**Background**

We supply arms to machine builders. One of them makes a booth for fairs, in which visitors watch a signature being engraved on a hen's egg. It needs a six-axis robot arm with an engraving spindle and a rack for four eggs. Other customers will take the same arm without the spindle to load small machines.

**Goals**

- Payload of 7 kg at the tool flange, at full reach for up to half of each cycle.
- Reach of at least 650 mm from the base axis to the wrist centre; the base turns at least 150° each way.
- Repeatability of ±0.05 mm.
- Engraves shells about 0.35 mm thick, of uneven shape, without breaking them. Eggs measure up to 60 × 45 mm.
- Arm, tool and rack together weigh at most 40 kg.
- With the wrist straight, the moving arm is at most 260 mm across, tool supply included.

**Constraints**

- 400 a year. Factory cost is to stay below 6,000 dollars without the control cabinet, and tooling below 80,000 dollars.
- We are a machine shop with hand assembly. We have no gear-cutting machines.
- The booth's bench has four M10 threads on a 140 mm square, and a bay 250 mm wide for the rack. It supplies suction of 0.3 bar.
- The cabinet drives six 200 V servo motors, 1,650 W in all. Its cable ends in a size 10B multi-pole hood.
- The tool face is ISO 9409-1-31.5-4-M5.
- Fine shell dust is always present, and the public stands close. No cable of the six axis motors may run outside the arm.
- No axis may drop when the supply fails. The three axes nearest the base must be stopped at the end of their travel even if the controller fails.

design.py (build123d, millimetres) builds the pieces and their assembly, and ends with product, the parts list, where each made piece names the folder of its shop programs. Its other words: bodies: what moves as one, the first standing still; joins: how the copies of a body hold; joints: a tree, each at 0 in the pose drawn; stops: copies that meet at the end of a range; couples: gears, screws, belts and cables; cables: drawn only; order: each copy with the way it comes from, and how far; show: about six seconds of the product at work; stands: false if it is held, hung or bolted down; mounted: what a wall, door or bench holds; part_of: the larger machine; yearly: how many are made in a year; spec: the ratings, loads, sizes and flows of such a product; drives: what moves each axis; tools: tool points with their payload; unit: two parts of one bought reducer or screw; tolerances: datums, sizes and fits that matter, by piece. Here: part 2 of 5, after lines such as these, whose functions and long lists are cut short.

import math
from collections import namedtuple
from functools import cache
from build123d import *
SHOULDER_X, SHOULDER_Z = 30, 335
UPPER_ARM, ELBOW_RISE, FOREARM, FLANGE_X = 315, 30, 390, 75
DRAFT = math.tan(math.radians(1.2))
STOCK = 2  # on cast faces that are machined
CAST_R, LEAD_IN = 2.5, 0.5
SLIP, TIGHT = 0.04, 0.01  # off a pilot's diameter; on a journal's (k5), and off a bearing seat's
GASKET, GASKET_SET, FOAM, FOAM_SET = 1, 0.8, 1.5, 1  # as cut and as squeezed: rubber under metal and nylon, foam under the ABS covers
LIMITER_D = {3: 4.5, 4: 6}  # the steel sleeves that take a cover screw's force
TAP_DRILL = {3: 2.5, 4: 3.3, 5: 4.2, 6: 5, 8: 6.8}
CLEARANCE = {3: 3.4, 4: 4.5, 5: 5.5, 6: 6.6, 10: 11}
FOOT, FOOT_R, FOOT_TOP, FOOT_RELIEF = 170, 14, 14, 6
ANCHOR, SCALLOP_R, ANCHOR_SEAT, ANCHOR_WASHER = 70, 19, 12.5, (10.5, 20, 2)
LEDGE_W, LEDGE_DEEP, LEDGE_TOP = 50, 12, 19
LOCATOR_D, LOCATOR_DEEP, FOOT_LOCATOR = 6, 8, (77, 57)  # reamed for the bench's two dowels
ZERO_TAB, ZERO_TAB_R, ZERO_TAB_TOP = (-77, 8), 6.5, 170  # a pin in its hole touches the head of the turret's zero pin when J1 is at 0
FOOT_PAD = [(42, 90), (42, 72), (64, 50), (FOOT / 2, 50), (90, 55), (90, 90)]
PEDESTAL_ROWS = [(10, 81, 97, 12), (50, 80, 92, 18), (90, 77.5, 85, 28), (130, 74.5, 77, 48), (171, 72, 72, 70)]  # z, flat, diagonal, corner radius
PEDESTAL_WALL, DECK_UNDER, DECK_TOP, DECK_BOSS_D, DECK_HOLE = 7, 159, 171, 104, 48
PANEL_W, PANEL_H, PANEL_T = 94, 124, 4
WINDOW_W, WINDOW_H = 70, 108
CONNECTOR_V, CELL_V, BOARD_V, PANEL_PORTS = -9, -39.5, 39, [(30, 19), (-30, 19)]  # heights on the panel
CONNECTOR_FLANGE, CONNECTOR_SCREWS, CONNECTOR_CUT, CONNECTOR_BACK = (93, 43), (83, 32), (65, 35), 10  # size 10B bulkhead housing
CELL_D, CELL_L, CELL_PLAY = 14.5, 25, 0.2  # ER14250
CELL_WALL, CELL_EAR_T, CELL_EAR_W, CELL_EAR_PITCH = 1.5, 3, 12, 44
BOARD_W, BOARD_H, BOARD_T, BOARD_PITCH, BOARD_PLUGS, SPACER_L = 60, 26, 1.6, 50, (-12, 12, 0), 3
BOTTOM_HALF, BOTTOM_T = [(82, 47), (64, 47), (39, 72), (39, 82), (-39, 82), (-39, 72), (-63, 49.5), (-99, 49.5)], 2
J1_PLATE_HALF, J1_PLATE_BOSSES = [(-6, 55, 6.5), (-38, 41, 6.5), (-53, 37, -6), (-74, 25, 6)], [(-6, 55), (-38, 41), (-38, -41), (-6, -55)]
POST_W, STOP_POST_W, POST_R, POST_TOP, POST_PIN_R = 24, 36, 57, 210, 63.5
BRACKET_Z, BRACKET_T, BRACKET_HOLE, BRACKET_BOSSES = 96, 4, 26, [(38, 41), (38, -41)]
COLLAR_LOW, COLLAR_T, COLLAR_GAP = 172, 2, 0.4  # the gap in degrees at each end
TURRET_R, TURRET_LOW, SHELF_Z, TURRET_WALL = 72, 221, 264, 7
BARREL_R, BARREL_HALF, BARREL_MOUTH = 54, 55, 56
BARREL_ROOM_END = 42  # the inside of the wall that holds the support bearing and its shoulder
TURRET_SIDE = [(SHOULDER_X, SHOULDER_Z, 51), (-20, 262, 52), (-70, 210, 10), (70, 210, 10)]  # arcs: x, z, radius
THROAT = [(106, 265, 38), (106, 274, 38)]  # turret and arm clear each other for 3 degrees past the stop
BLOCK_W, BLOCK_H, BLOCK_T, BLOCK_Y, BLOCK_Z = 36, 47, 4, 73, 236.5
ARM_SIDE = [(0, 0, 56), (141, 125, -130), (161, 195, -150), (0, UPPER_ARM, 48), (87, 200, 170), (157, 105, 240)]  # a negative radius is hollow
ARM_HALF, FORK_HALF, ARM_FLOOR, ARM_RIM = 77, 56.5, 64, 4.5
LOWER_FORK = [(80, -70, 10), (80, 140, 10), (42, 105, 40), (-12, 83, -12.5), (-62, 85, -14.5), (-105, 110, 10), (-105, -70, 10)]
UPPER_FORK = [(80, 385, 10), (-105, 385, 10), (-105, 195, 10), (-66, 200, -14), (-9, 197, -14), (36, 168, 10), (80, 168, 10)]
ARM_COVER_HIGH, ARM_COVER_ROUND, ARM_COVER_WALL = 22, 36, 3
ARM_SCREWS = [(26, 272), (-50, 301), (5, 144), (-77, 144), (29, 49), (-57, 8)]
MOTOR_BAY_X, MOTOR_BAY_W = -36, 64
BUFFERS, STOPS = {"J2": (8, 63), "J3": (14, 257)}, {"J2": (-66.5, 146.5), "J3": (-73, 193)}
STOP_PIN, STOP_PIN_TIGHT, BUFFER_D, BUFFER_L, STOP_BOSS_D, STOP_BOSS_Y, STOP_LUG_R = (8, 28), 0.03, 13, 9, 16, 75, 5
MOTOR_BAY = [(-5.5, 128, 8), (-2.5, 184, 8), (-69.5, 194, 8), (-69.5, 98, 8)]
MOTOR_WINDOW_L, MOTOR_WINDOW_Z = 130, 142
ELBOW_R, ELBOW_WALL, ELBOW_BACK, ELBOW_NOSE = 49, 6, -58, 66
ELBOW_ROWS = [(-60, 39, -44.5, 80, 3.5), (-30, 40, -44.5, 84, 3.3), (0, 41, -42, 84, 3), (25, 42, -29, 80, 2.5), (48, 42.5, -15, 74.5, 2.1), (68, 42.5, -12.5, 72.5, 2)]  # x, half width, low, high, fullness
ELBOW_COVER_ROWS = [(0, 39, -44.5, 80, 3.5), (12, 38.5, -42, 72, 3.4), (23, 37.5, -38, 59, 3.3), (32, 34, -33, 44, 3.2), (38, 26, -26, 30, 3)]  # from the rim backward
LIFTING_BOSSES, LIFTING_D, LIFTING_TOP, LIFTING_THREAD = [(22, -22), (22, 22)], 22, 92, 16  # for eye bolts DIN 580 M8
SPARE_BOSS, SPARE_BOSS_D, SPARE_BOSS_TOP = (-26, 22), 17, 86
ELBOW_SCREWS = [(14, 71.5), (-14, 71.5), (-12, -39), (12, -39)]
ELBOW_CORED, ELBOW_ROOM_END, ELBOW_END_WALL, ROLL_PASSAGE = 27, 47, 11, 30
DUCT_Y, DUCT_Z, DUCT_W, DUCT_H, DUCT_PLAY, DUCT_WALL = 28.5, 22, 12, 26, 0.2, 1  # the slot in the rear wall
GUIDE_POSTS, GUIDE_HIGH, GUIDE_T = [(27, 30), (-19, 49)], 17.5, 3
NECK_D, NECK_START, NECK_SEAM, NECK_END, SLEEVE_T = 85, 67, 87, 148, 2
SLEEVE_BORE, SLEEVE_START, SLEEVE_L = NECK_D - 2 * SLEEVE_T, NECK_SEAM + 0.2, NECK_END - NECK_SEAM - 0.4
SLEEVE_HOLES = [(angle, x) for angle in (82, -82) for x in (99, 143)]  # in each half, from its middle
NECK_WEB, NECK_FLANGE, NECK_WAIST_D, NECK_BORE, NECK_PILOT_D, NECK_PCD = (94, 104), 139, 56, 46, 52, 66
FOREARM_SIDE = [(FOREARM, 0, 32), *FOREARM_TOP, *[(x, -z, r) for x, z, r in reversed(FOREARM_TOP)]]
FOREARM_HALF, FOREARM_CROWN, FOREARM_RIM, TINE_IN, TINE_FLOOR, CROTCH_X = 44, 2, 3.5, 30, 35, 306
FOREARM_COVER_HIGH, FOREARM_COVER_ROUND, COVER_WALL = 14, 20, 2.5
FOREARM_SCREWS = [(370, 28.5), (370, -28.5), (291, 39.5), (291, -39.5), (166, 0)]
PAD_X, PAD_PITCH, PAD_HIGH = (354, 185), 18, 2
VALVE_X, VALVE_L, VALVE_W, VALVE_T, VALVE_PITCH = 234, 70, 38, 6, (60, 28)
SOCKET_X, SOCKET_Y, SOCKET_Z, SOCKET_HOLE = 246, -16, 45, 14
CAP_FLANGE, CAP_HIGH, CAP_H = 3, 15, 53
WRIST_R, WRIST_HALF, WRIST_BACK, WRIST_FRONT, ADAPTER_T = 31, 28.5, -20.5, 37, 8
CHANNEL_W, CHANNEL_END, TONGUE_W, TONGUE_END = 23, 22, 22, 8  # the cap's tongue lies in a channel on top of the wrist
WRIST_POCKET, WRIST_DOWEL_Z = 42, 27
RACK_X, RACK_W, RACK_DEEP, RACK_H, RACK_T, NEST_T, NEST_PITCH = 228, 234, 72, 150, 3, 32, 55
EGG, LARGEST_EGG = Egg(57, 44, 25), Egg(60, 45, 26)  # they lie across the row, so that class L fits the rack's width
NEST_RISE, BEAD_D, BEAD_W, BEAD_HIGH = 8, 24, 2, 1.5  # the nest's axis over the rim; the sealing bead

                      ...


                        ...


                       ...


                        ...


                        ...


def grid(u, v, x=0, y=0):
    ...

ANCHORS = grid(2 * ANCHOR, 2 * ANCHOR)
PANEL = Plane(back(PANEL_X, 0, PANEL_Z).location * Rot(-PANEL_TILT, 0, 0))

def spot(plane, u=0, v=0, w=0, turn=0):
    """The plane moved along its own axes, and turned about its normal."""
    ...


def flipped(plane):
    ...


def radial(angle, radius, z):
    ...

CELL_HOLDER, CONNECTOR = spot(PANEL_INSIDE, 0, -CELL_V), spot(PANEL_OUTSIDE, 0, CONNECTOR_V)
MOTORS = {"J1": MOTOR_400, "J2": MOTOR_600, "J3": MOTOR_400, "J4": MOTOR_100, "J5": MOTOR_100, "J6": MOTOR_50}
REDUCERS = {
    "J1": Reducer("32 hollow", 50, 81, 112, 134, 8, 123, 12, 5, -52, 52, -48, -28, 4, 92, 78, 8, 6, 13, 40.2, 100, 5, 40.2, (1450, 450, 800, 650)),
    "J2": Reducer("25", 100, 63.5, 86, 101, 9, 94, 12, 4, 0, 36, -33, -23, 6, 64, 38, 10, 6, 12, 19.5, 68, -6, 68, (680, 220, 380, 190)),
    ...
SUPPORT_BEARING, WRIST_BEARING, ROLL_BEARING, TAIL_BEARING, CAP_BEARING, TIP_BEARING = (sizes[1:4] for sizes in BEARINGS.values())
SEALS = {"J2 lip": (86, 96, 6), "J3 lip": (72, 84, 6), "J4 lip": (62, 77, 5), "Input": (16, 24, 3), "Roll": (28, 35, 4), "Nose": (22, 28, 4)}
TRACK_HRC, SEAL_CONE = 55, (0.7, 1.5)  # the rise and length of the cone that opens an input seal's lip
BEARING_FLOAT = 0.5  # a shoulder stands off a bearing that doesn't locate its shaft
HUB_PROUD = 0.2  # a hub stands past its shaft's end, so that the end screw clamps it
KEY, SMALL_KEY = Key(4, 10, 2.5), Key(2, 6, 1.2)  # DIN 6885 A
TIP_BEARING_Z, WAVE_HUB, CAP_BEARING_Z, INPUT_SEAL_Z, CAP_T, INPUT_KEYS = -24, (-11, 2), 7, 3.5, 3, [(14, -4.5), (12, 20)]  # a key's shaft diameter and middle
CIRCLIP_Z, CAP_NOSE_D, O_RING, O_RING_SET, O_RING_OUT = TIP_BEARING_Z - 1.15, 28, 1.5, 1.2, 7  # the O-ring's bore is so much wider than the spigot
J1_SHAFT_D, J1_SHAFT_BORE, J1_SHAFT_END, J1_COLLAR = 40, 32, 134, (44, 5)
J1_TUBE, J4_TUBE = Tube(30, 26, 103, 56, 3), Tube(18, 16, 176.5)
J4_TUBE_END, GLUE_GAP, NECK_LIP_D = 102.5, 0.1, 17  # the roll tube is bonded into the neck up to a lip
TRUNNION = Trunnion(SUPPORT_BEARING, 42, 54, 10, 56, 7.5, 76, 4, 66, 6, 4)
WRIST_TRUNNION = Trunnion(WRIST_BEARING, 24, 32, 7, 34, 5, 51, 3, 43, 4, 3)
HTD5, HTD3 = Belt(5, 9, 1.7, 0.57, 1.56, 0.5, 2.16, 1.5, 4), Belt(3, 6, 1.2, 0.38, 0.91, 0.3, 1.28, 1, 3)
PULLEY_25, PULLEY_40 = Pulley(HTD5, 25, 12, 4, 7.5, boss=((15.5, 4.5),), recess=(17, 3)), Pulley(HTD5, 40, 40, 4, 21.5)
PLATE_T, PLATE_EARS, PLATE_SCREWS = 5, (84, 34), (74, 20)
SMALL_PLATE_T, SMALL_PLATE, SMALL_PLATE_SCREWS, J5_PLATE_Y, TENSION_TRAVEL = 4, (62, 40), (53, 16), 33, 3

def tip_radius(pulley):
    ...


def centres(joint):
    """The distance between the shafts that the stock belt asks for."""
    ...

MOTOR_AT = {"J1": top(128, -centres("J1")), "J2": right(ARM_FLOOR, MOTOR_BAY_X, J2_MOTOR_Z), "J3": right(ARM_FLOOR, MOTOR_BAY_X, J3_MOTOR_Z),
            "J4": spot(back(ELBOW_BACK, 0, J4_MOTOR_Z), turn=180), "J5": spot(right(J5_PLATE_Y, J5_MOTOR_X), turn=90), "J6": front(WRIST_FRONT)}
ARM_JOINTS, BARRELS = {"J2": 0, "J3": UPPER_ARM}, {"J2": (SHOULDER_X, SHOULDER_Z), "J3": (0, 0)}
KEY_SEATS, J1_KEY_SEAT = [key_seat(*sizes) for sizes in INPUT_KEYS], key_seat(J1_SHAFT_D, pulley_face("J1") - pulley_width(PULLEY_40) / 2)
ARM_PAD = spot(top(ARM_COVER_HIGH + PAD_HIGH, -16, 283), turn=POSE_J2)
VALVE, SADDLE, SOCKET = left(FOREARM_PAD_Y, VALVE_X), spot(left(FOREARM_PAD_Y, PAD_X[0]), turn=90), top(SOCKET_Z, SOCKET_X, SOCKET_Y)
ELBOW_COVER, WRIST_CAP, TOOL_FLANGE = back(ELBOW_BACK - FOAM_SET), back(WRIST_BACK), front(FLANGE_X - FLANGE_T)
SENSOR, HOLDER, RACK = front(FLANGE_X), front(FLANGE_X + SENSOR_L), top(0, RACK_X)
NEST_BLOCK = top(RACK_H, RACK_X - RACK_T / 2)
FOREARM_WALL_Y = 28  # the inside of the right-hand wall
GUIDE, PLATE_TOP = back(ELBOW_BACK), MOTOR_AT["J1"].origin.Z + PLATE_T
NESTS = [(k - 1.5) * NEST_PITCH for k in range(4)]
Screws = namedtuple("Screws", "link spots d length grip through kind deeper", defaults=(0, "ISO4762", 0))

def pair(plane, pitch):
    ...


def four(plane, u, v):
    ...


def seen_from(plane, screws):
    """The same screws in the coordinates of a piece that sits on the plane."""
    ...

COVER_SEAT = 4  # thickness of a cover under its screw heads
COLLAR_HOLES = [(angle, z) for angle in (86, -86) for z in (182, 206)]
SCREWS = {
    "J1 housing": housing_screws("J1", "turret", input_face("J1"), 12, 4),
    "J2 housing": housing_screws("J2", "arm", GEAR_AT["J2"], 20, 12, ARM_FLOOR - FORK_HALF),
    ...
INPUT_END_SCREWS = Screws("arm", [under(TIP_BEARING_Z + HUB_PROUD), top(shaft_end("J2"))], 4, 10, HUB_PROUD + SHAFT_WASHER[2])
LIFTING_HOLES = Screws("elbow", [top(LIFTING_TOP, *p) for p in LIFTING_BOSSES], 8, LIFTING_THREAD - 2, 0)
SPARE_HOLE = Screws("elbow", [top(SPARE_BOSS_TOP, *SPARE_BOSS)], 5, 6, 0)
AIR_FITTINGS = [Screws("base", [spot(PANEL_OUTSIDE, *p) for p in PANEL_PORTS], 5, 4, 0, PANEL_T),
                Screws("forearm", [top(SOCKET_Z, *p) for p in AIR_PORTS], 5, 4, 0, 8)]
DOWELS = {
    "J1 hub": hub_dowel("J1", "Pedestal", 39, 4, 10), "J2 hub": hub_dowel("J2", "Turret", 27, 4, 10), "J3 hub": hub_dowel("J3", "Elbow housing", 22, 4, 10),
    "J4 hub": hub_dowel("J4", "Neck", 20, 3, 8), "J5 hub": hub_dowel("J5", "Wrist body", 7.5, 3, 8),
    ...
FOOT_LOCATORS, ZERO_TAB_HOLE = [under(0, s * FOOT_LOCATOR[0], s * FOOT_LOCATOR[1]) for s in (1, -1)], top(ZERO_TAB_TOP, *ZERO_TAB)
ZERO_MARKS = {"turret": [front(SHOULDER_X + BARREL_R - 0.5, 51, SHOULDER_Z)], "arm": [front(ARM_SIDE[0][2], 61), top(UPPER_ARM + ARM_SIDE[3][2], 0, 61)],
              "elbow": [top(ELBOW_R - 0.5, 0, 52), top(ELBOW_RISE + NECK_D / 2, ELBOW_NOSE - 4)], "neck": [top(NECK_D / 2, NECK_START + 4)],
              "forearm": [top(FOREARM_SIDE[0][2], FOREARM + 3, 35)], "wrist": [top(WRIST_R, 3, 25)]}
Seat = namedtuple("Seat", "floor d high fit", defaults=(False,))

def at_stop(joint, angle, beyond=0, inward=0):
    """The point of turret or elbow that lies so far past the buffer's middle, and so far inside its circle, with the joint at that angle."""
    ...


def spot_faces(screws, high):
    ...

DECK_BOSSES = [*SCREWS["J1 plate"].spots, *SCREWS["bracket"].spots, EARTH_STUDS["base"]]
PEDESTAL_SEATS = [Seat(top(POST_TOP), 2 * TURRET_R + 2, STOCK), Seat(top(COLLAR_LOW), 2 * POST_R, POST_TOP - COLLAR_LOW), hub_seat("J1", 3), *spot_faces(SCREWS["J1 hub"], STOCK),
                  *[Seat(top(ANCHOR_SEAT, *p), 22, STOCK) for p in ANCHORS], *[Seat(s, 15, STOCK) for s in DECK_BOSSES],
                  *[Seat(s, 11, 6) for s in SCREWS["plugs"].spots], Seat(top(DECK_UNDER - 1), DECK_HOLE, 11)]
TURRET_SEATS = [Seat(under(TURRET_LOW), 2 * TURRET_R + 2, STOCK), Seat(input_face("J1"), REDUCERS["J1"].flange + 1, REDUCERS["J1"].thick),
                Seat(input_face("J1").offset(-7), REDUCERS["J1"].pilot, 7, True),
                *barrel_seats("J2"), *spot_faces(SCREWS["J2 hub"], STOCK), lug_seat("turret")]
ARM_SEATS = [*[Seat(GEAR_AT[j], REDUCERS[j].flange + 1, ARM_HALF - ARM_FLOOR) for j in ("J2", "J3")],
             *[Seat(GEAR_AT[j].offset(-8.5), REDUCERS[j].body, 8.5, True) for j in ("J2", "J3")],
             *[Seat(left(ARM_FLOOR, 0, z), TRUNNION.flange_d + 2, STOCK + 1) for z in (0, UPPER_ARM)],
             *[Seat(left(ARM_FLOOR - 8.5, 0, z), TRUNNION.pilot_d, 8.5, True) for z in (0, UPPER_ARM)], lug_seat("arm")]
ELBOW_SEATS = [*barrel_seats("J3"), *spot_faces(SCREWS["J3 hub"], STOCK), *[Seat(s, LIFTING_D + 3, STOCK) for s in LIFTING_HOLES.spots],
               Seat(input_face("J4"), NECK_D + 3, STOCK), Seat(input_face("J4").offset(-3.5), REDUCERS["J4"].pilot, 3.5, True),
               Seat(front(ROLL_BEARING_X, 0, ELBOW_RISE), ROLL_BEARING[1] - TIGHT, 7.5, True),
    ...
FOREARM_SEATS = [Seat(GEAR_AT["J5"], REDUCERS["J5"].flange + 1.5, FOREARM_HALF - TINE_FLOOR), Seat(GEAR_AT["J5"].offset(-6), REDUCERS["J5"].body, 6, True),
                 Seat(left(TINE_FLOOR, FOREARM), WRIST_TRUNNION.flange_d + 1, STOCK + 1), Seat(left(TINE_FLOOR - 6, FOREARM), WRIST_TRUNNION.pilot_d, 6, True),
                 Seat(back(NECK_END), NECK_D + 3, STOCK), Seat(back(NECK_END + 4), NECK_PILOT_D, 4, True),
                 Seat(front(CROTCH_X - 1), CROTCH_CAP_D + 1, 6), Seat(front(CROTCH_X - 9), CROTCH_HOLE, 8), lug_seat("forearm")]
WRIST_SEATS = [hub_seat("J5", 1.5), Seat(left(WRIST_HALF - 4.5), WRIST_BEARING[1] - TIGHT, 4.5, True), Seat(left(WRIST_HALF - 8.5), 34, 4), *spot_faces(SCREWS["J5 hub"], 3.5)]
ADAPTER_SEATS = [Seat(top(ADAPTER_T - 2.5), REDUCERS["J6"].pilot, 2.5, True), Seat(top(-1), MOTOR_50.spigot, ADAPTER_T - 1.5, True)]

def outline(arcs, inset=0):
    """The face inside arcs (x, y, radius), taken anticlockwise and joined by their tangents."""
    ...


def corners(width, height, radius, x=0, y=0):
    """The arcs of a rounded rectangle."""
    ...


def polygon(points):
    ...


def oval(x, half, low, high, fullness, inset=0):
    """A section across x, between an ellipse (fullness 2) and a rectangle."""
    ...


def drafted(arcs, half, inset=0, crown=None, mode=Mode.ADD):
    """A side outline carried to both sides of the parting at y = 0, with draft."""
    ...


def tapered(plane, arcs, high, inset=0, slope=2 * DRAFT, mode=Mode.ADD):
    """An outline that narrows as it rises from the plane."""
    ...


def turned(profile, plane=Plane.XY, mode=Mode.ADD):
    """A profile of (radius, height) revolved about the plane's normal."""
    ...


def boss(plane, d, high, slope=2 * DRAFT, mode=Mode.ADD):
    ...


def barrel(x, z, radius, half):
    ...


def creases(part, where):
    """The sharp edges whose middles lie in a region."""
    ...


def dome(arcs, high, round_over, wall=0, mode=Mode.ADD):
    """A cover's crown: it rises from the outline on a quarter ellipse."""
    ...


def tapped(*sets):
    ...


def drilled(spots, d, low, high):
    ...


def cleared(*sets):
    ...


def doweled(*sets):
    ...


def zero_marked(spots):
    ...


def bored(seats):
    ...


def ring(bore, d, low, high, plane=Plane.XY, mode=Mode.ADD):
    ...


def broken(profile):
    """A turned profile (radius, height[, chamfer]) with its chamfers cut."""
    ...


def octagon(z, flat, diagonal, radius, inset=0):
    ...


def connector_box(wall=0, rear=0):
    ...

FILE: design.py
@cache
def pedestal_skin():
    with BuildPart() as skin:
        loft([octagon(*row) for row in PEDESTAL_ROWS])
        for x, y in ANCHORS:
            boss(top(0, x, y), 2 * SCALLOP_R, DECK_TOP, -DRAFT, Mode.SUBTRACT)
        tapered(top(-STOCK), corners(FOOT, FOOT, FOOT_R), FOOT_TOP + STOCK, slope=DRAFT)
        ledge = skin.faces().filter_by(Plane.XY).filter_by_position(Axis.Z, FOOT_TOP - 1, FOOT_TOP + 1).sort_by(SortBy.AREA)[-1]
        fillet(ledge.outer_wire().edges(), 2)
        add(connector_box())
        tapered(top(FOOT_RELIEF - 1), corners(LEDGE_DEEP, LEDGE_W, 4, (FOOT - LEDGE_DEEP) / 2 + 1), LEDGE_TOP - FOOT_RELIEF + 1, slope=DRAFT)
        tapered(top(ZERO_TAB_TOP), [(*ZERO_TAB, ZERO_TAB_R), (-66, ZERO_TAB[1], ZERO_TAB_R)], -22, slope=-DRAFT)
    return skin.part


def tower(wall=0):
    """The turret's drum, narrowed above the shelves to pass between the arm's cheeks."""
    half, shelf = BARREL_HALF - 1 - wall, SHELF_Z - wall
    with BuildPart() as body:
        boss(Plane((0, 0, TURRET_LOW - STOCK), (0, 1, 0), (0, 0, 1)), 2 * (TURRET_R - wall), 200, 0)
        drafted(TURRET_SIDE, 80, wall + 1, mode=Mode.INTERSECT)
        beside = Plane.YZ * outline([(half + 8, shelf + 8, 8), (100, shelf + 6, 8), (100, 420, 8), (half + 8, 420, 8)])
        extrude([beside, beside.mirror(Plane.XZ)], 100, both=True, mode=Mode.SUBTRACT)
    return body.part


def stop_lug(joint, angle):
    """A lug's outline: its face stands into the buffer's seat by the machining stock."""
    return [(*at_stop(joint, angle, BUFFER_D / 2 + STOP_LUG_R - STOCK, 2), STOP_LUG_R), (*at_stop(joint, angle, 20, 16), 2 * STOP_LUG_R)]


@cache
def turret_skin():
    with BuildPart() as skin:
        add(tower())
        fillet(creases(skin.part, lambda p: p.Z > TURRET_LOW), 4)
        barrel(SHOULDER_X, SHOULDER_Z, BARREL_R + 0.5, BARREL_HALF + STOCK)
        fillet(creases(skin.part, lambda p: p.Z > TURRET_LOW and abs(p.Y) < BARREL_HALF + 1), 2.5)
        drafted(THROAT, 40, crown=-1, mode=Mode.SUBTRACT)
        for side in (left, right):
            tapered(side(60, 0, BLOCK_Z + 5), corners(BLOCK_W, 36, 4), BLOCK_Y + STOCK - 60)
        drafted([(66, 226, 2), (81, 226, 2), (81, 233, 2), (77, 242, 2), (66, 246, 2)], 13)  # front lug
        for angle in STOPS["J2"]:
            drafted(stop_lug("J2", angle), BARREL_HALF - 1.5)
    return skin.part


def fork_gap(arcs, half, radius):
    with BuildPart() as gap:
        extrude(Plane.XZ * outline(arcs), half, both=True)
        fillet(gap.edges().filter_by(Plane.XZ), radius)
    return gap.part


@cache
def elbow_skin():
    with BuildPart() as skin:
        loft([oval(*row) for row in ELBOW_ROWS])
        for x, y in LIFTING_BOSSES:
            boss(top(55, x, y), LIFTING_D + 1.5, LIFTING_TOP + STOCK - 55, DRAFT)
        boss(top(55, *SPARE_BOSS), SPARE_BOSS_D, SPARE_BOSS_TOP - 55, DRAFT)
        fillet(creases(skin.part, lambda p: p.Z < 85 and abs(p.X) < ELBOW_R), 4)
        barrel(0, 0, ELBOW_R + 0.5, BARREL_HALF + STOCK)
        fillet(creases(skin.part, lambda p: abs(p.Y) < BARREL_HALF and math.hypot(p.X, p.Z) < ELBOW_R + 2), 7)
        for angle in STOPS["J3"]:
            tapered(right(BARREL_HALF - 1), stop_lug("J3", angle), 26 - BARREL_HALF, slope=-DRAFT)
    return skin.part


# ================================================================ castings
def trimmed_to(low, high):
    """Keeps what lies between two values of x."""
    extrude(front(low) * polygon(grid(300, 300)), high - low, mode=Mode.INTERSECT)


@cache
def pedestal_room():
    with BuildPart() as room:
        loft([octagon(*row, PEDESTAL_WALL) for row in PEDESTAL_ROWS])
        boss(top(DECK_UNDER), 200, 20, mode=Mode.SUBTRACT)
        fillet(room.faces().sort_by(Axis.Z)[-1].edges(), CAST_R)
        boss(under(FOOT_TOP), 250, 20, mode=Mode.SUBTRACT)
        loft([octagon(-STOCK, 73, 73, 12), octagon(FOOT_TOP + 1, 72.5, 72.5, 12)], ruled=True)
        for x, y in ANCHORS:
            boss(top(FOOT_TOP, x, y), 2 * (SCALLOP_R + PEDESTAL_WALL - 1), DECK_TOP, -DRAFT, Mode.SUBTRACT)
        add(connector_box(PEDESTAL_WALL, 10) & Solid.make_cylinder(150, 200, top(-STOCK)))
        for s in DECK_BOSSES:
            x, y, z = s.origin
            tapered(top(DECK_UNDER + 1), [(x, y, 7.5), (1.3 * x, 1.3 * y, 7.5)], z + 1 - DECK_UNDER, mode=Mode.SUBTRACT)
            boss(s.offset(-3), 12, 3 + STOCK, mode=Mode.SUBTRACT)
    return room.part


@cache
def pedestal_outside():
    with BuildPart() as outside:
        add(pedestal_skin())
        boss(top(DECK_TOP), DECK_BOSS_D, COLLAR_LOW + STOCK - DECK_TOP)
        for angle, width in ((0, POST_W), (180, POST_W), (90, STOP_POST_W)):  # two posts carry the collar, the rear one J1's stop
            half, outer = width / 2 - 2, TURRET_R - COLLAR_T + STOCK
            inner, tip = math.sqrt((POST_R - STOCK) ** 2 - half ** 2) + 2, math.sqrt((outer - 2) ** 2 - half ** 2)
            post = [(half, inner, 2), (half, tip, 2), (0, outer - 60, 60), (-half, tip, 2), (-half, inner, 2)]
            tapered(spot(top(DECK_TOP), turn=angle), post, POST_TOP + STOCK - DECK_TOP, slope=DRAFT)
    return outside.part


def foot_pads():
    return [polygon([(i * x, j * y) for x, y in FOOT_PAD][::int(i * j)]) for i, j in grid(2, 2)]


def make_pedestal():
    with BuildPart() as pedestal:
        add(pedestal_outside())
        add(pedestal_room(), mode=Mode.SUBTRACT)
        with BuildSketch(top(FOOT_RELIEF)):
            Rectangle(2 * FOOT, 2 * FOOT)
            add(foot_pads(), mode=Mode.SUBTRACT)
        extrude(amount=-FOOT_RELIEF - STOCK, mode=Mode.SUBTRACT)
        split(bisect_by=Plane.XY)
        extrude(PANEL * polygon(grid(120, 200)), 5, mode=Mode.SUBTRACT)
        extrude(PANEL * outline(corners(WINDOW_W, WINDOW_H, 7)), -10, mode=Mode.SUBTRACT)
        ring(2 * (TURRET_R - COLLAR_T), 2 * TURRET_R + 4, DECK_TOP + 0.5, POST_TOP + STOCK, mode=Mode.SUBTRACT)
        bored(PEDESTAL_SEATS)
        drilled([top(0, *p) for p in ANCHORS], CLEARANCE[10], 0, FOOT_TOP)
        cleared(SCREWS["J1 hub"])
        tapped(*[SCREWS[name] for name in ("bottom", "panel", "plugs", "collar", "J1 plate", "bracket", "base earth")])
        doweled(DOWELS["J1 hub"], DOWELS["J1 stop"])
        drilled([*FOOT_LOCATORS, ZERO_TAB_HOLE], LOCATOR_D, -LOCATOR_DEEP, 0)
    return pedestal.part


def barrel_room(joint, x, z, radius):
    """The hollow on the bearing's side of a barrel's inner wall, and the reducer's bore on the other."""
    gear = REDUCERS[joint]
    face = ARM_FLOOR - gear.depth
    inner = face - SCREWS[f"{joint} hub"].grip - 1.5
    boss(right(inner, x, z), gear.body + 18, 50, 0, Mode.SUBTRACT)
    turned([(0, -inner), (radius - 0.6, -inner), (radius, 0), (radius - 1, BARREL_ROOM_END - 3), (radius - 4, BARREL_ROOM_END),
            (BARREL_MOUTH / 2 + 0.5, BARREL_ROOM_END), (BARREL_MOUTH / 2, BARREL_HALF + STOCK), (0, BARREL_HALF + STOCK)], left(0, x, z))
    with BuildPart() as cup:
        boss(flipped(right(BARREL_HALF + STOCK, x, z)), gear.body + 5, BARREL_HALF - face - STOCK, DRAFT)
        fillet(cup.edges().sort_by(Axis.Y)[-1], CAST_R)
    add(cup.part)


@cache
def turret_room():
    with BuildPart() as room:
        add(tower(TURRET_WALL))
        drafted(THROAT, 40, -TURRET_WALL, -1, Mode.SUBTRACT)
        boss(under(TURRET_LOW + 23), 200, 40, mode=Mode.SUBTRACT)
        boss(top(TURRET_LOW - STOCK), REDUCERS["J1"].pilot - 2 * STOCK, 30, 0)
        boss(left(BARREL_ROOM_END, SHOULDER_X, SHOULDER_Z), 2 * (BARREL_R - TURRET_WALL), TURRET_WALL, 0, Mode.SUBTRACT)
        barrel_room("J2", SHOULDER_X, SHOULDER_Z, BARREL_R - TURRET_WALL)
    return room.part


def make_turret():
    with BuildPart() as turret:
        add(turret_skin())
        add(turret_room(), mode=Mode.SUBTRACT)
        extrude([side(BLOCK_Y, 0, BLOCK_Z) * polygon(grid(BLOCK_W + 4, BLOCK_H + 4)) for side in (left, right)], STOCK + 1, mode=Mode.SUBTRACT)
        bored(TURRET_SEATS)
        cleared(SCREWS["J2 hub"])
        tapped(SCREWS["J1 housing"], SCREWS["blocks"], SCREWS["zero pin"], SCREWS["turret earth"])
        doweled(DOWELS["J1 housing"], DOWELS["J2 hub"])
        zero_marked(ZERO_MARKS["turret"])
    return turret.part


def tray(arcs, rim, y_rim, y_floor, screws, boss_d, rounded=False):
    """The hollow under the right-hand cover, less the bosses of the cover's screws."""
    with BuildPart() as hollow:
        tapered(right(y_rim), arcs, y_floor - y_rim, rim, DRAFT)
        if rounded:
            fillet(hollow.faces().sort_by(Axis.Y)[-1].edges(), CAST_R)
        for x, z in screws:
            boss(right(y_floor, x, z), boss_d, y_rim - y_floor, DRAFT, Mode.SUBTRACT)
    return hollow.part


@cache
def arm_outside():
    """The upper arm before its forks and motor bay are cored out."""
    with BuildPart() as arm:
        drafted(ARM_SIDE, ARM_HALF + STOCK)
        hollow = tray(ARM_SIDE, ARM_RIM, ARM_HALF + STOCK, ARM_FLOOR + STOCK, ARM_SCREWS, 12, True)
        add([hollow, hollow.mirror(Plane.XZ)], mode=Mode.SUBTRACT)
        for x, z in BUFFERS.values():
            boss(right(ARM_FLOOR, x, z), STOP_BOSS_D, STOP_BOSS_Y - ARM_FLOOR)
        for seat in ARM_SEATS:
            if seat.fit:
                boss(flipped(seat.floor.offset(seat.high + STOCK)), seat.d - 2 * STOCK, seat.high + STOCK, DRAFT, Mode.SUBTRACT)
    return arm.part


@cache
def arm_skin():
    with BuildPart() as skin:
        add(arm_outside())
        add([fork_gap(arcs, FORK_HALF, 8) for arcs in (LOWER_FORK, UPPER_FORK)], mode=Mode.SUBTRACT)
        fillet(creases(skin.part, lambda p: abs(p.Y) < 60 and min(math.hypot(p.X, p.Z - z) for z in (0, UPPER_ARM)) > 45), 4)
    return skin.part


@cache
def motor_bay():
    with BuildPart() as bay:
        drafted(corners(MOTOR_BAY_W, MOTOR_WINDOW_L, 8, MOTOR_BAY_X, MOTOR_WINDOW_Z), ARM_FLOOR + STOCK, crown=0)
        drafted(MOTOR_BAY, FORK_HALF, 1)
    return bay.part


def plate_bed(joint):
    """The milled bed on which a motor plate slides to tighten its belt."""
    width, length = PLATE_EARS if MOTORS[joint].frame == 60 else SMALL_PLATE
    return MOTOR_AT[joint] * outline(corners(width + 2, length + TENSION_TRAVEL + 2, 5.5))


def make_upper_arm():
    with BuildPart() as arm:
        add(arm_skin())
        add(motor_bay(), mode=Mode.SUBTRACT)
        for side in (left, right):
            split(bisect_by=side(ARM_HALF), keep=Keep.BOTTOM)
        extrude([plate_bed("J2"), plate_bed("J3")], ARM_HALF - ARM_FLOOR, mode=Mode.SUBTRACT)
        bored(ARM_SEATS)
        tapped(*[SCREWS[f"{j} {name}"] for j in ARM_JOINTS for name in ("housing", "plate", "trunnion")])
        tapped(*[SCREWS[name] for name in ("left arm cover", "right arm cover", "trunk tie", "arm earth")])
        doweled(DOWELS["J2 housing"], DOWELS["J3 housing"], DOWELS["arm stops"])
        zero_marked(ZERO_MARKS["arm"])
    return arm.part


def motor_window(joint):
    return corners(MOTORS[joint].frame + 3, MOTORS[joint].frame + 1 + TENSION_TRAVEL, 7)


@cache
def elbow_room():
    with BuildPart() as room:
        loft([oval(*row, ELBOW_WALL) for row in ELBOW_ROWS])
        trimmed_to(ELBOW_BACK + ELBOW_END_WALL, ELBOW_ROOM_END)
        barrel_room("J3", 0, 0, ELBOW_R - ELBOW_WALL)
        boss(front(ELBOW_BACK - STOCK, 0, ELBOW_RISE), ELBOW_CORED, ELBOW_NOSE - ELBOW_BACK + 2 * STOCK, 0)
    return room.part


def duct(inset=0):
    return outline([(-DUCT_Y, DUCT_Z + way * (DUCT_H - DUCT_W) / 2, DUCT_W / 2) for way in (1, -1)], inset)


def make_elbow_housing():
    with BuildPart() as elbow:
        add(elbow_skin())
        add(elbow_room(), mode=Mode.SUBTRACT)
        bored(ELBOW_SEATS)
        extrude([MOTOR_AT["J4"] * outline(motor_window("J4")), GUIDE * duct()], -ELBOW_END_WALL - 1, mode=Mode.SUBTRACT)
        cleared(SCREWS["J3 hub"])
        tapped(*[SCREWS[name] for name in ("J4 housing", "J4 plate", "elbow cover", "guide", "elbow earth")], LIFTING_HOLES, SPARE_HOLE)
        doweled(DOWELS["J3 hub"], DOWELS["J4 housing"])
        zero_marked(ZERO_MARKS["elbow"])
    return elbow.part


@cache
def forearm_outside():
    with BuildPart() as forearm:
        drafted(FOREARM_SIDE, FOREARM_HALF + STOCK, crown=FOREARM_CROWN)
        turned([(0, NECK_END - STOCK), (NECK_D / 2, NECK_END - STOCK), (NECK_D / 2, 215), (0, 215)], front(0))
        hollow = tray(FOREARM_SIDE, FOREARM_RIM, FOREARM_HALF + STOCK, TINE_FLOOR + STOCK, FOREARM_SCREWS, 10)
        add([hollow, hollow.mirror(Plane.XZ)], mode=Mode.SUBTRACT)
    return forearm.part


@cache
def forearm_skin():
    with BuildPart() as skin:
        add(forearm_outside())
        extrude(outline(corners(150, 2 * TINE_IN, 12, CROTCH_X + 75)), 60, both=True, mode=Mode.SUBTRACT)
        fillet(creases(skin.part, lambda p: abs(p.Y) < TINE_FLOOR and p.X > CROTCH_X - 1), 3)
    return skin.part


@cache
def forearm_room():
    with BuildPart() as room:
        tapered(right(-TINE_FLOOR - STOCK), FOREARM_SIDE, TINE_FLOOR + STOCK + FOREARM_WALL_Y, 4.5, DRAFT)
        fillet(room.faces().sort_by(Axis.Y)[0].edges(), CAST_R)
        trimmed_to(174, CROTCH_X - 7)
        for x, z in FOREARM_SCREWS[2:4]:
            boss(left(-TINE_IN, x, z), 13, 70, DRAFT, Mode.SUBTRACT)
        turned([(0, NECK_END - STOCK), (NECK_BORE / 2, NECK_END - STOCK), (NECK_BORE / 2, 160), (27, 164), (27, 185), (0, 185)], front(0))
    return room.part


def socket_flat():
    return top(SOCKET_Z, SOCKET_X) * outline(corners(34, 66, 5.5))


def make_forearm():
    with BuildPart() as forearm:
        add(forearm_skin())
        add(forearm_room(), mode=Mode.SUBTRACT)
        for side in (left, right):
            split(bisect_by=side(FOREARM_HALF), keep=Keep.BOTTOM)
        bored(FOREARM_SEATS)
        extrude(plate_bed("J5"), 6, mode=Mode.SUBTRACT)
        extrude(MOTOR_AT["J5"] * outline(motor_window("J5")), -6, mode=Mode.SUBTRACT)
        extrude(socket_flat(), 4, mode=Mode.SUBTRACT)
        drilled([SOCKET], SOCKET_HOLE, -8, 0)
        tapped(*[SCREWS[name] for name in ("J5 housing", "J5 plate", "J5 trunnion", "neck", "socket", "lead tie", "root tie", "forearm earth")])
        tapped(SCREWS["left forearm cover"], SCREWS["right forearm cover"], AIR_FITTINGS[1])
        doweled(DOWELS["J5 housing"], DOWELS["neck"])
        zero_marked(ZERO_MARKS["forearm"])
    return forearm.part


# ================================================================ covers
def screw_wells(points, d, high):
    for x, y in points:
        boss(top(COVER_SEAT, x, y), d, high, -2 * DRAFT, Mode.SUBTRACT)


def pad(plane, arcs):
    tapered(plane, arcs, -PAD_HIGH - 2, slope=-4 * DRAFT)


def insert_holes(spots):
    for s in spots:
        boss(s, INSERT_D, -INSERT_L - 1.5, DRAFT / 2, Mode.SUBTRACT)


def cover_room(arcs, high, round_over, wall, screws, well_d, inserts, recess=None):
    with BuildPart() as room:
        dome(arcs, high, round_over, wall)
        for x, y in screws:
            boss(top(-1, x, y), well_d + 2 * COVER_WALL - 1, high + 2, -2 * DRAFT, Mode.SUBTRACT)
        for s in inserts:  # blind bosses, so that no hole passes the gasket by
            boss(s, 2 * INSERT_D, -INSERT_L - 3, mode=Mode.SUBTRACT)
        if recess:
            tapered(top(high - wall - 1), recess, PAD_HIGH + 1)
    return room.part


CLIP_PAD = [(PAD_PITCH / 2, 0, 5.5), (-PAD_PITCH / 2, 0, 5.5)]
FOREARM_PADS = [spot(top(FOREARM_COVER_HIGH + PAD_HIGH, x), turn=90) for x in PAD_X]
VALVE_PAD = top(FOREARM_COVER_HIGH + PAD_HIGH, VALVE_X)
INSERT_D, INSERT_L = 4, 4


@cache
def arm_cover_forms(with_pad):
    """The cover as a solid lump, and the room that is taken out of it."""
    with BuildPart() as lump:
        dome(ARM_SIDE, ARM_COVER_HIGH, ARM_COVER_ROUND)
        screw_wells(ARM_SCREWS, 12, ARM_COVER_HIGH)
        drilled([top(0, *p) for p in ARM_SCREWS], LIMITER_D[4], 0, COVER_SEAT)
        if with_pad:
            pad(ARM_PAD, CLIP_PAD)
            insert_holes(pair(ARM_PAD, PAD_PITCH))
    return lump.part, cover_room(ARM_SIDE, ARM_COVER_HIGH, ARM_COVER_ROUND, ARM_COVER_WALL, ARM_SCREWS, 12, pair(ARM_PAD, PAD_PITCH) * with_pad)

@cache
def forearm_cover_forms(with_valve):
    inserts = [s for plane in FOREARM_PADS for s in pair(plane, PAD_PITCH)] + four(VALVE_PAD, *VALVE_PITCH) * with_valve
    with BuildPart() as lump:
        dome(FOREARM_SIDE, FOREARM_COVER_HIGH, FOREARM_COVER_ROUND)
        screw_wells(FOREARM_SCREWS, 8.5, FOREARM_COVER_HIGH)
        drilled([top(0, *p) for p in FOREARM_SCREWS], LIMITER_D[3], 0, COVER_SEAT)
        for plane in FOREARM_PADS:
            pad(plane, CLIP_PAD)
        if with_valve:
            pad(VALVE_PAD, corners(VALVE_L - 1, VALVE_W - 1, 5))
        insert_holes(inserts)
    return lump.part, cover_room(FOREARM_SIDE, FOREARM_COVER_HIGH, FOREARM_COVER_ROUND, COVER_WALL, FOREARM_SCREWS, 8.5, inserts, with_valve and corners(48, 30, 4))


@cache
def elbow_cover_forms():
    forms = []
    for wall in (0, COVER_WALL):
        with BuildPart() as form:
            deep = ELBOW_COVER_ROWS[-1][0]
            loft([Plane.YZ.location.inverse() * oval(x * (deep - wall) / deep, *row, wall) for x, *row in ELBOW_COVER_ROWS])
            for u, v in ELBOW_SCREWS:
                tapered(top(-1 if wall else COVER_SEAT), [(u, v, 3.6), (u, v + math.copysign(14, v), 5)], deep + 2, -wall, -DRAFT, Mode.SUBTRACT)
            if not wall:
                drilled([top(0, *p) for p in ELBOW_SCREWS], LIMITER_D[3], 0, COVER_SEAT)
        forms.append(form.part)
    return forms


def make_cover(forms, mirrored=False):
    with BuildPart() as cover:
        add(forms[0])
        add(forms[1], mode=Mode.SUBTRACT)
        if mirrored:
            mirror(about=Plane.XZ, mode=Mode.REPLACE)
    return cover.part


def make_right_arm_cover(): return make_cover(arm_cover_forms(True))
def make_left_arm_cover(): return make_cover(arm_cover_forms(False), True)
def make_right_forearm_cover(): return make_cover(forearm_cover_forms(False))
def make_left_forearm_cover(): return make_cover(forearm_cover_forms(True), True)
def make_elbow_cover(): return make_cover(elbow_cover_forms())


def make_gasket(outside, inside, screws, d, thick=GASKET):
    """Drawn as cut, before its screws squeeze it. One of foam has holes for the cover's sleeves."""
    with BuildPart() as gasket:
        with BuildSketch():
            add(outside)
            add(inside, mode=Mode.SUBTRACT)
            with Locations(screws):
                Circle(CLEARANCE[d] / 2 + 3.2)
            add(outside, mode=Mode.INTERSECT)
            with Locations(screws):
                Circle((LIMITER_D if thick == FOAM else CLEARANCE)[d] / 2, mode=Mode.SUBTRACT)
        extrude(amount=thick)
    return gasket.part


def make_arm_gasket():
    return make_gasket(outline(ARM_SIDE), outline(ARM_SIDE, ARM_RIM), ARM_SCREWS, 4, FOAM)


def make_forearm_gasket():
    return make_gasket(outline(FOREARM_SIDE), outline(FOREARM_SIDE, FOREARM_RIM), FOREARM_SCREWS, 3, FOAM)


def make_elbow_gasket():
    return make_gasket(*[Plane.YZ.location.inverse() * oval(*ELBOW_COVER_ROWS[0], inset) for inset in (0, 3)], ELBOW_SCREWS, 3, FOAM)


def make_panel_gasket():
    return make_gasket(outline(corners(PANEL_W, PANEL_H, 4)), outline(corners(WINDOW_W + 5, WINDOW_H + 5, 7)), screw_points(PANEL, "panel"), 4)


def screw_points(plane, name):
    return [tuple(s.origin)[:2] for s in seen_from(plane, SCREWS[name]).spots]


def make_bottom_gasket():
    return make_gasket(bottom_outline(), offset(bottom_outline(), -4.5, kind=Kind.INTERSECTION), screw_points(under(FOOT_RELIEF), "bottom"), 3)


def make_wrist_gasket():
    return make_gasket(outline(corners(2 * WRIST_HALF - 1, CAP_H, 4)), outline(corners(50, WRIST_POCKET + 1, 8)), screw_points(WRIST_CAP, "wrist cap"), 3)


def make_wrist_cap():
    with BuildPart() as cap:
        extrude(outline(corners(2 * WRIST_HALF - 1, CAP_H, 4)), CAP_FLANGE)
        tapered(top(CAP_FLANGE), corners(54, 39, 15), CAP_HIGH - CAP_FLANGE)
        fillet(cap.edges().group_by(Axis.Z)[-1], 6)
        tapered(top(0), corners(50, 35, 13), CAP_HIGH - 3, mode=Mode.SUBTRACT)
        fillet(cap.edges().filter_by(Plane.XY).filter_by_position(Axis.Z, CAP_HIGH - 3.1, CAP_HIGH - 2.9), 3)
        extrude(top(CAP_FLANGE) * polygon(grid(TONGUE_W, CAP_FLANGE, 0, (CAP_H + CAP_FLANGE) / 2)), WRIST_BACK - GASKET_SET - CAP_FLANGE - TONGUE_END)
        cleared(seen_from(WRIST_CAP, SCREWS["wrist cap"]), seen_from(WRIST_CAP.offset(GASKET_SET), SCREWS["tongue"]))
    return cap.part


def make_hose_saddle():
    with BuildPart() as saddle:
        with BuildSketch(Plane.XZ):
            with BuildLine():
                Polyline((-22, 6), (-22, 3), (-14, 3), (-14, 0), (14, 0), (14, 3), (22, 3), (22, 6))
                ThreePointArc((22, 6), (0, 10), (-22, 6))
            make_face()
        extrude(amount=10, both=True)
        extrude(outline(corners(44, 20, 3)), 12, mode=Mode.INTERSECT)
        screws = seen_from(SADDLE, SCREWS["saddle"])
        cleared(screws)
        bored(spot_faces(screws, 5))
    return saddle.part


def make_harness_bracket():
    """It hangs from the deck and grips the harness on J1's axis, so that the twist stays between it and the turret's grommet."""
    screws, high = seen_from(top(BRACKET_Z), SCREWS["bracket"]), PLATE_TOP - BRACKET_Z
    with BuildPart() as bracket:
        extrude(outline([(0, 0, BRACKET_HOLE / 2 + 4), *[(x, y, 6.5) for x, y in reversed(BRACKET_BOSSES)]]), BRACKET_T)
        with BuildSketch():
            with Locations(BRACKET_BOSSES):
                Circle(6)
        extrude(amount=high)
        drilled([Plane.XY], BRACKET_HOLE, 0, BRACKET_T)
        cleared(screws)
        bored(spot_faces(screws, high))
    return bracket.part


def make_cable_guide():
    """Its duct leads the wrist's lines past the J4 pulley, and its plate carries the roll tube's rear end and covers that rim."""
    plate, axis, tube = GUIDE_HIGH - GUIDE_T, top(0, 0, ELBOW_RISE), J4_TUBE.d / 2 + DUCT_PLAY
    lip = GUIDE.to_local_coords(Vector(J4_TUBE_END - J4_TUBE.length - DUCT_PLAY, 0)).Z
    with BuildPart() as guide:
        with BuildSketch(top(plate)):
            add(outline([(*GUIDE_POSTS[0], 4), (0, ELBOW_RISE + 2, 14), (*GUIDE_POSTS[1], 4), (-DUCT_Y, DUCT_Z + 7, 4), (-DUCT_Y, DUCT_Z - 7, 4), (0, ELBOW_RISE - 2, 13)]))
        extrude(amount=GUIDE_T)
        with BuildSketch():
            with Locations(GUIDE_POSTS):
                Circle(3.5)
        extrude(amount=GUIDE_HIGH)
        extrude(top(GUIDE_HIGH) * duct(DUCT_PLAY), -GUIDE_HIGH - ELBOW_END_WALL)
        extrude(top(GUIDE_HIGH) * duct(DUCT_PLAY + DUCT_WALL), -GUIDE_HIGH - ELBOW_END_WALL, mode=Mode.SUBTRACT)
        turned([(0, plate), (tube + LEAD_IN, plate), (tube, plate + LEAD_IN), (tube, lip), (J4_TUBE.bore / 2, lip), (J4_TUBE.bore / 2, GUIDE_HIGH - LEAD_IN),
                (J4_TUBE.bore / 2 + 1, GUIDE_HIGH), (0, GUIDE_HIGH)], axis, Mode.SUBTRACT)
        cleared(seen_from(GUIDE, SCREWS["guide"]))
    return guide.part


# ================================================================ sheet and plate
def bottom_outline():
    with BuildSketch() as sketch:
        add(polygon(BOTTOM_HALF + [(x, -y) for x, y in reversed(BOTTOM_HALF)]))
        fillet(sketch.vertices(), 5)
    return sketch.sketch.face()


def make_bottom_plate():
    with BuildPart() as plate:
        extrude(bottom_outline(), BOTTOM_T)
        cleared(seen_from(under(FOOT_RELIEF), SCREWS["bottom"]))
    return plate.part


PANEL_THREADS = [seen_from(PANEL.offset(GASKET_SET), s) for s in (SCREWS["connector"], SCREWS["cell holder"], SCREWS["board"], AIR_FITTINGS[0])]


def make_connector_panel():
    with BuildPart() as panel:
        with BuildSketch():
            RectangleRounded(PANEL_W, PANEL_H, 4)
            with Locations((0, CONNECTOR_V)):
                RectangleRounded(*CONNECTOR_CUT, 2, mode=Mode.SUBTRACT)
        extrude(amount=PANEL_T)
        cleared(seen_from(PANEL, SCREWS["panel"]))
        tapped(*PANEL_THREADS)
    return panel.part


def make_battery_board():
    with BuildPart() as board:
        with BuildSketch():
            Rectangle(BOARD_W, BOARD_H)
            with GridLocations(BOARD_PITCH, 0, 2, 1):
                Circle(1.6, mode=Mode.SUBTRACT)
        extrude(amount=BOARD_T)
    return board.part


def make_cell_holder():
    width, length, high = 2 * (CELL_D + CELL_PLAY), CELL_L + 2 * CELL_PLAY, CELL_D + CELL_PLAY
    with BuildPart() as holder:
        with BuildSketch():
            RectangleRounded(CELL_EAR_PITCH + CELL_EAR_W, CELL_EAR_W, 4)
        extrude(amount=CELL_EAR_T)
        with BuildSketch():
            RectangleRounded(width + 2 * CELL_WALL, length + 2 * CELL_WALL, CELL_WALL)
        extrude(amount=high + CELL_WALL)
        Box(width, length, 2 * high, mode=Mode.SUBTRACT)
        with GridLocations(CELL_D, 0, 2, 1):
            Box(4, 2 * length, CELL_D + 4, mode=Mode.SUBTRACT)  # notches for the leads
        cleared(seen_from(CELL_HOLDER, SCREWS["cell holder"]))
    return holder.part


COLLAR_H = TURRET_LOW - 1 - COLLAR_LOW


HalfRing = namedtuple("HalfRing", "radius thick high holes")
COLLAR = HalfRing(TURRET_R, COLLAR_T, COLLAR_H, [(a, z - COLLAR_LOW) for a, z in COLLAR_HOLES])
SLEEVE = HalfRing(NECK_D / 2, SLEEVE_T, SLEEVE_L, [(a, x - SLEEVE_START) for a, x in SLEEVE_HOLES])


def make_half_ring(sizes):
    with BuildPart() as half:
        with BuildSketch(Plane.XZ.rotated((0, 0, COLLAR_GAP - 90))):
            with Locations((sizes.radius - sizes.thick / 2, sizes.high / 2)):
                Rectangle(sizes.thick, sizes.high)
        revolve(revolution_arc=180 - 2 * COLLAR_GAP)
        drilled([radial(a, sizes.radius, z) for a, z in sizes.holes], CLEARANCE[3], -sizes.thick - 1, 1)
    return half.part


def make_collar_half(): return make_half_ring(COLLAR)
def make_neck_sleeve(): return make_half_ring(SLEEVE)  # one of two halves, which come off to free the forearm's screws


def make_pulley_flange():
    with BuildPart() as flange:
        with BuildSketch():
            Circle(tip_radius(PULLEY_40) + PULLEY_40.rim)
            Circle(J1_SHAFT_D / 2 + 0.15, mode=Mode.SUBTRACT)
        extrude(amount=HTD5.flange)
    return flange.part


BLOCK = right(BLOCK_Y, 0, BLOCK_Z)


def make_turret_block():
    with BuildPart() as block:
        with BuildSketch():
            RectangleRounded(BLOCK_W, BLOCK_H, 3)
        extrude(amount=BLOCK_T)
        cleared(seen_from(BLOCK, SCREWS["blocks"]))
        tapped(seen_from(BLOCK, SCREWS["turret clip"]))
    return block.part


def make_port_plate():
    with BuildPart() as plate:
        with BuildSketch():
            RectangleRounded(VALVE_L, VALVE_W, 5)
        extrude(amount=VALVE_T)
        cleared(seen_from(VALVE, SCREWS["valve plate"]))
        tapped(seen_from(VALVE, SCREWS["valve ports"]), VALVE_HOLES)
    return plate.part


VALVE_HOLES = Screws("forearm", [top(VALVE_T, 20, y) for y in (14, -14)], 3, 0, 0, VALVE_T)


def make_motor_plate(joint, faces, thick):
    """Slotted, so that the motor can be drawn back to tighten its belt."""
    slots = seen_from(MOTOR_AT[joint], SCREWS[f"{joint} plate"])
    with BuildPart() as plate:
        with BuildSketch():
            add(faces)
            Circle(MOTORS[joint].spigot / 2 + 0.15, mode=Mode.SUBTRACT)
            with Locations([tuple(s.origin)[:2] for s in slots.spots]):
                SlotCenterToCenter(TENSION_TRAVEL, CLEARANCE[slots.d], 0 if joint == "J1" else 90, mode=Mode.SUBTRACT)
        extrude(amount=thick)
        tapped(seen_from(MOTOR_AT[joint], SCREWS[f"{joint} motor"]))
    return plate.part


def make_base_motor_plate():
    arcs = J1_PLATE_HALF + [(x, -y, r) for x, y, r in reversed(J1_PLATE_HALF)] + [(22, 0, -39)]
    return make_motor_plate("J1", [outline([(x + centres("J1"), y, r) for x, y, r in arcs])], PLATE_T)


def make_arm_motor_plate():
    return make_motor_plate("J2", [outline(corners(61, 61, 5)), outline(corners(*PLATE_EARS, 5))], PLATE_T)


def make_small_motor_plate():
    return make_motor_plate("J5", [outline(corners(*SMALL_PLATE, 8))], SMALL_PLATE_T)


RACK_FOOT, RACK_FOOT_DEEP, RACK_HOLE = 26, 54, 16


def make_rack_stand():
    x, y, bend = RACK_DEEP / 2 - RACK_T / 2, RACK_W / 2 - RACK_T / 2, 2 * RACK_T
    with BuildPart() as stand:
        with BuildSketch(top(bend)):
            with BuildLine():
                FilletPolyline((-RACK_DEEP / 2, -y), (x, -y), (x, y), (-RACK_DEEP / 2, y), radius=1.5 * RACK_T)
            trace(line_width=RACK_T)
        extrude(amount=RACK_H - bend, dir=(0, 0, 1))
        for side in (1, -1):
            with BuildSketch(front(-RACK_DEEP / 2)):
                with BuildLine():
                    FilletPolyline((side * y, bend + 1), (side * y, RACK_T / 2), (side * (RACK_W / 2 - RACK_FOOT), RACK_T / 2), radius=1.5 * RACK_T)
                trace(line_width=RACK_T)
            extrude(amount=RACK_FOOT_DEEP, dir=(1, 0, 0))
            drilled([top(0, (RACK_FOOT_DEEP - RACK_DEEP) / 2, side * (RACK_W / 2 - RACK_HOLE))], CLEARANCE[6], 0, RACK_T)
        cleared(seen_from(RACK, SCREWS["rack"]))
    return stand.part


# ================================================================ milled pieces
def wrist_side():
    with BuildSketch() as side:
        with BuildLine():
            Polyline((0, -WRIST_R), (WRIST_FRONT, -WRIST_R), (WRIST_FRONT, WRIST_R), (0, WRIST_R))
            for way in (1, -1):
                TangentArc((0, way * WRIST_R), (WRIST_BACK, way * CAP_H / 2), tangent=(-1, 0))
            Line((WRIST_BACK, CAP_H / 2), (WRIST_BACK, -CAP_H / 2))
        make_face()
    return side.sketch.face()


WRIST_MOTOR_POCKET, WRIST_CHANNEL = corners(WRIST_POCKET, WRIST_POCKET, 6.5), corners(60, CHANNEL_W, 5.5, CHANNEL_END - 30)
WRIST_DOWELS = [front(WRIST_FRONT, 0, z) for z in (WRIST_DOWEL_Z, -WRIST_DOWEL_Z)]


def make_wrist_body():
    with BuildPart() as wrist:
        extrude(Plane.XZ * wrist_side(), WRIST_HALF, both=True)
        extrude(WRIST_CAP * outline(WRIST_MOTOR_POCKET), WRIST_BACK - WRIST_FRONT, mode=Mode.SUBTRACT)
        extrude(top(CAP_H / 2) * outline(WRIST_CHANNEL), WRIST_R, mode=Mode.SUBTRACT)
        bored(WRIST_SEATS)
        cleared(SCREWS["J5 hub"])
        tapped(SCREWS["adapter"], SCREWS["wrist cap"], SCREWS["tongue"])
        drilled(WRIST_DOWELS, 3, -5, 0)
        doweled(DOWELS["J5 hub"])
        zero_marked(ZERO_MARKS["wrist"])
    return wrist.part


ADAPTER_SIDE = corners(2 * WRIST_HALF, 2 * WRIST_R, 4)


def make_motor_adapter():
    with BuildPart() as adapter:
        extrude(outline(ADAPTER_SIDE), ADAPTER_T)
        bored(ADAPTER_SEATS)
        cleared(seen_from(MOTOR_AT["J6"], SCREWS["adapter"]))
        tapped(*[seen_from(MOTOR_AT["J6"], SCREWS[name]) for name in ("J6 housing", "J6 motor")])
        drilled(pair(spot(Plane.XY, turn=90), 2 * WRIST_DOWEL_Z), 3.02, 0, ADAPTER_T)
        doweled(seen_from(MOTOR_AT["J6"], DOWELS["J6 housing"]))
    return adapter.part


def make_egg(sizes=EGG, grown=0):
    with BuildPart() as egg:
        with BuildSketch():
            for length, keep in ((sizes.blunt, Align.MAX), (sizes.length - sizes.blunt, Align.MIN)):
                with BuildSketch():
                    Ellipse(length + grown, sizes.d / 2 + grown)
                    Rectangle(sizes.length, sizes.length, align=(keep, Align.MIN), mode=Mode.INTERSECT)
        revolve(axis=Axis.X)
    return egg.part


NEST_DEEP, NEST_W, NEST_R, NEST_PLAY, LINER_T = RACK_DEEP - RACK_T - 0.8, RACK_W - 2 * RACK_T, 4, 0.1, 1.5
NEST_X, NEST_GROWN = LARGEST_EGG.blunt - LARGEST_EGG.length / 2, NEST_PLAY + LINER_T
EGG_RISE = NEST_RISE + (EGG.d - LARGEST_EGG.d) / 2 + BEAD_HIGH
STEM_D, STEM_BORE, STEM_END = 5, 2, 20
BARB_SEATS = [Seat(under(-STEM_END, NEST_X, y), TAP_DRILL[8], NEST_T - STEM_END) for y in NESTS]
VACUUM_PORTS = Screws("base", [under(-NEST_T, NEST_X, y) for y in NESTS], 8, 5, 0)


@cache
def liner_forms():
    """A silicone suction cup. The egg lies on its bead, and 0.3 bar of the booth's vacuum draws it down with 11 N through the hollow stem,
    whose barb snaps through the nest's floor."""
    r, bead, floor = STEM_D / 2, BEAD_D / 2, LARGEST_EGG.d / 2 - NEST_RISE
    with BuildPart() as lump:
        add(Pos(0, 0, -NEST_RISE) * make_egg(LARGEST_EGG, NEST_GROWN))
        split(bisect_by=Plane.XY)
        turned([(0, 5), (r + 0.1, 5), (r, STEM_END), (r + 0.6, STEM_END), (r - 0.6, STEM_END + 3), (0, STEM_END + 3)])
    with BuildPart() as lip:
        turned([(bead - BEAD_W / 2, 5), (bead + BEAD_W / 2, 5), (bead + BEAD_W / 2 + 0.5, floor + 1), (bead - BEAD_W / 2 - 0.5, floor + 1)])
        add(Pos(0, 0, -EGG_RISE) * make_egg(), mode=Mode.SUBTRACT)
    with BuildPart() as room:
        add(Pos(0, 0, -NEST_RISE) * make_egg(LARGEST_EGG, NEST_PLAY))
        split(bisect_by=Plane.XY)
        add(lip.part, mode=Mode.SUBTRACT)
        boss(top(STEM_END + 3), STEM_BORE, 2 - STEM_END, -DRAFT / 2)
    return lump.part, room.part


def make_nest_liner(): return make_cover(liner_forms())


def make_nest_block():
    with BuildPart() as block:
        extrude(outline(corners(NEST_DEEP, NEST_W, NEST_R)), -NEST_T)
        hollow = make_egg(LARGEST_EGG, NEST_GROWN)
        add([Pos(NEST_X, y, NEST_RISE) * hollow for y in NESTS], mode=Mode.SUBTRACT)
        drilled([top(0, NEST_X, y) for y in NESTS], STEM_D, -NEST_T, 0)
        bored(BARB_SEATS)
        tapped(seen_from(NEST_BLOCK, SCREWS["rack"]), VACUUM_PORTS)
    return block.part


# ================================================================ turned pieces: profiles of (radius, height, chamfer)
def trunnion_profile(t):
    journal, end = (t.bearing[0] + TIGHT) / 2, -t.shoulder - t.bearing[2]
    return broken([(t.bore / 2, end, 1), (journal, end, LEAD_IN), (journal, BEARING_FLOAT - t.shoulder), (t.shoulder_d / 2, BEARING_FLOAT - t.shoulder), (t.shoulder_d / 2, -t.pilot),
                   ((t.pilot_d - SLIP) / 2, -t.pilot, LEAD_IN), ((t.pilot_d - SLIP) / 2, 0), (t.flange_d / 2, 0), (t.flange_d / 2, t.flange_t, LEAD_IN), (t.bore / 2, t.flange_t, 2)])


def make_trunnion(sizes=TRUNNION):
    with BuildPart() as trunnion:
        turned(trunnion_profile(sizes))
        with PolarLocations(sizes.pcd / 2, sizes.count, 180 / sizes.count):
            Hole(CLEARANCE[sizes.screw] / 2)
    return trunnion.part


def make_wrist_trunnion(): return make_trunnion(WRIST_TRUNNION)


def cap_profile(gear):
    """Seal and bearing share one bore, whose nose reaches into the dished wave generator. The outer ring slides between seal and lip."""
    spigot, seat, lip, face = (gear.pilot - SLIP) / 2, CAP_BEARING[1] / 2, CAP_BEARING_Z + CAP_BEARING[2] + BEARING_FLOAT, gear.thick + CAP_T
    nose = INPUT_SEAL_Z - LEAD_IN
    return broken([(seat, nose, LEAD_IN), (CAP_NOSE_D / 2, nose, 0.3), (CAP_NOSE_D / 2, gear.mouth + 1), (spigot, gear.mouth + 1, LEAD_IN), (spigot, gear.thick),
                   (gear.flange / 2, gear.thick), (gear.flange / 2, face, 0.3), (seat + 4, face), (seat + 4, lip + 1.5, LEAD_IN), (seat - 2, lip + 1.5), (seat - 2, lip), (seat, lip)])


def make_input_cap(gear):
    with BuildPart() as cap:
        turned(cap_profile(gear))
        with PolarLocations(gear.pcd / 2, gear.count, 180 / gear.count):
            Hole(CLEARANCE[gear.screw] / 2)
    return cap.part


def make_shoulder_input_cap(): return make_input_cap(REDUCERS["J2"])
def make_elbow_input_cap(): return make_input_cap(REDUCERS["J3"])


def input_shaft_profile():
    tip, wave, journal, end = (TIP_BEARING[0] + TIGHT) / 2, (INPUT_KEYS[0][0] - SLIP / 2) / 2, (CAP_BEARING[0] + TIGHT) / 2, (INPUT_KEYS[1][0] - SLIP / 2) / 2
    (low, high), collar, past = (s.origin.Z for s in INPUT_END_SCREWS.spots), SEALS["Input"][0] / 2, CAP_BEARING_Z + CAP_BEARING[2]
    step = WAVE_HUB[0] + HUB_PROUD
    return broken([(0, low), (tip, low, LEAD_IN), (tip, step), (wave, step, LEAD_IN), (wave, WAVE_HUB[1]), (collar, WAVE_HUB[1]),
                   (collar, CAP_BEARING_Z - SEAL_CONE[1]), (collar - SEAL_CONE[0], CAP_BEARING_Z),
                   (journal, CAP_BEARING_Z), (journal, past), (end, past + 0.5), (end, high, LEAD_IN), (0, high)])


def keyseats(seats, key=KEY):
    with BuildSketch(*seats) as sketch:
        SlotOverall(key.length, key.w)
    extrude(sketch.sketch, key.w, mode=Mode.SUBTRACT)


def make_input_shaft():
    with BuildPart() as shaft:
        turned(input_shaft_profile())
        keyseats(KEY_SEATS)
        tapped(INPUT_END_SCREWS)
    return shaft.part


def spacer_profile():
    bore, low = TIP_BEARING[0] / 2 + 0.05, TIP_BEARING_Z + TIP_BEARING[2]
    return broken([(bore, low, 0.3), (6.5, low), (6.5, low + 1.5), (9, low + 1.5, 0.3), (9, WAVE_HUB[0], 0.3), (bore, WAVE_HUB[0], 0.3)])


def make_wave_spacer():
    with BuildPart() as spacer:
        turned(spacer_profile())
    return spacer.part
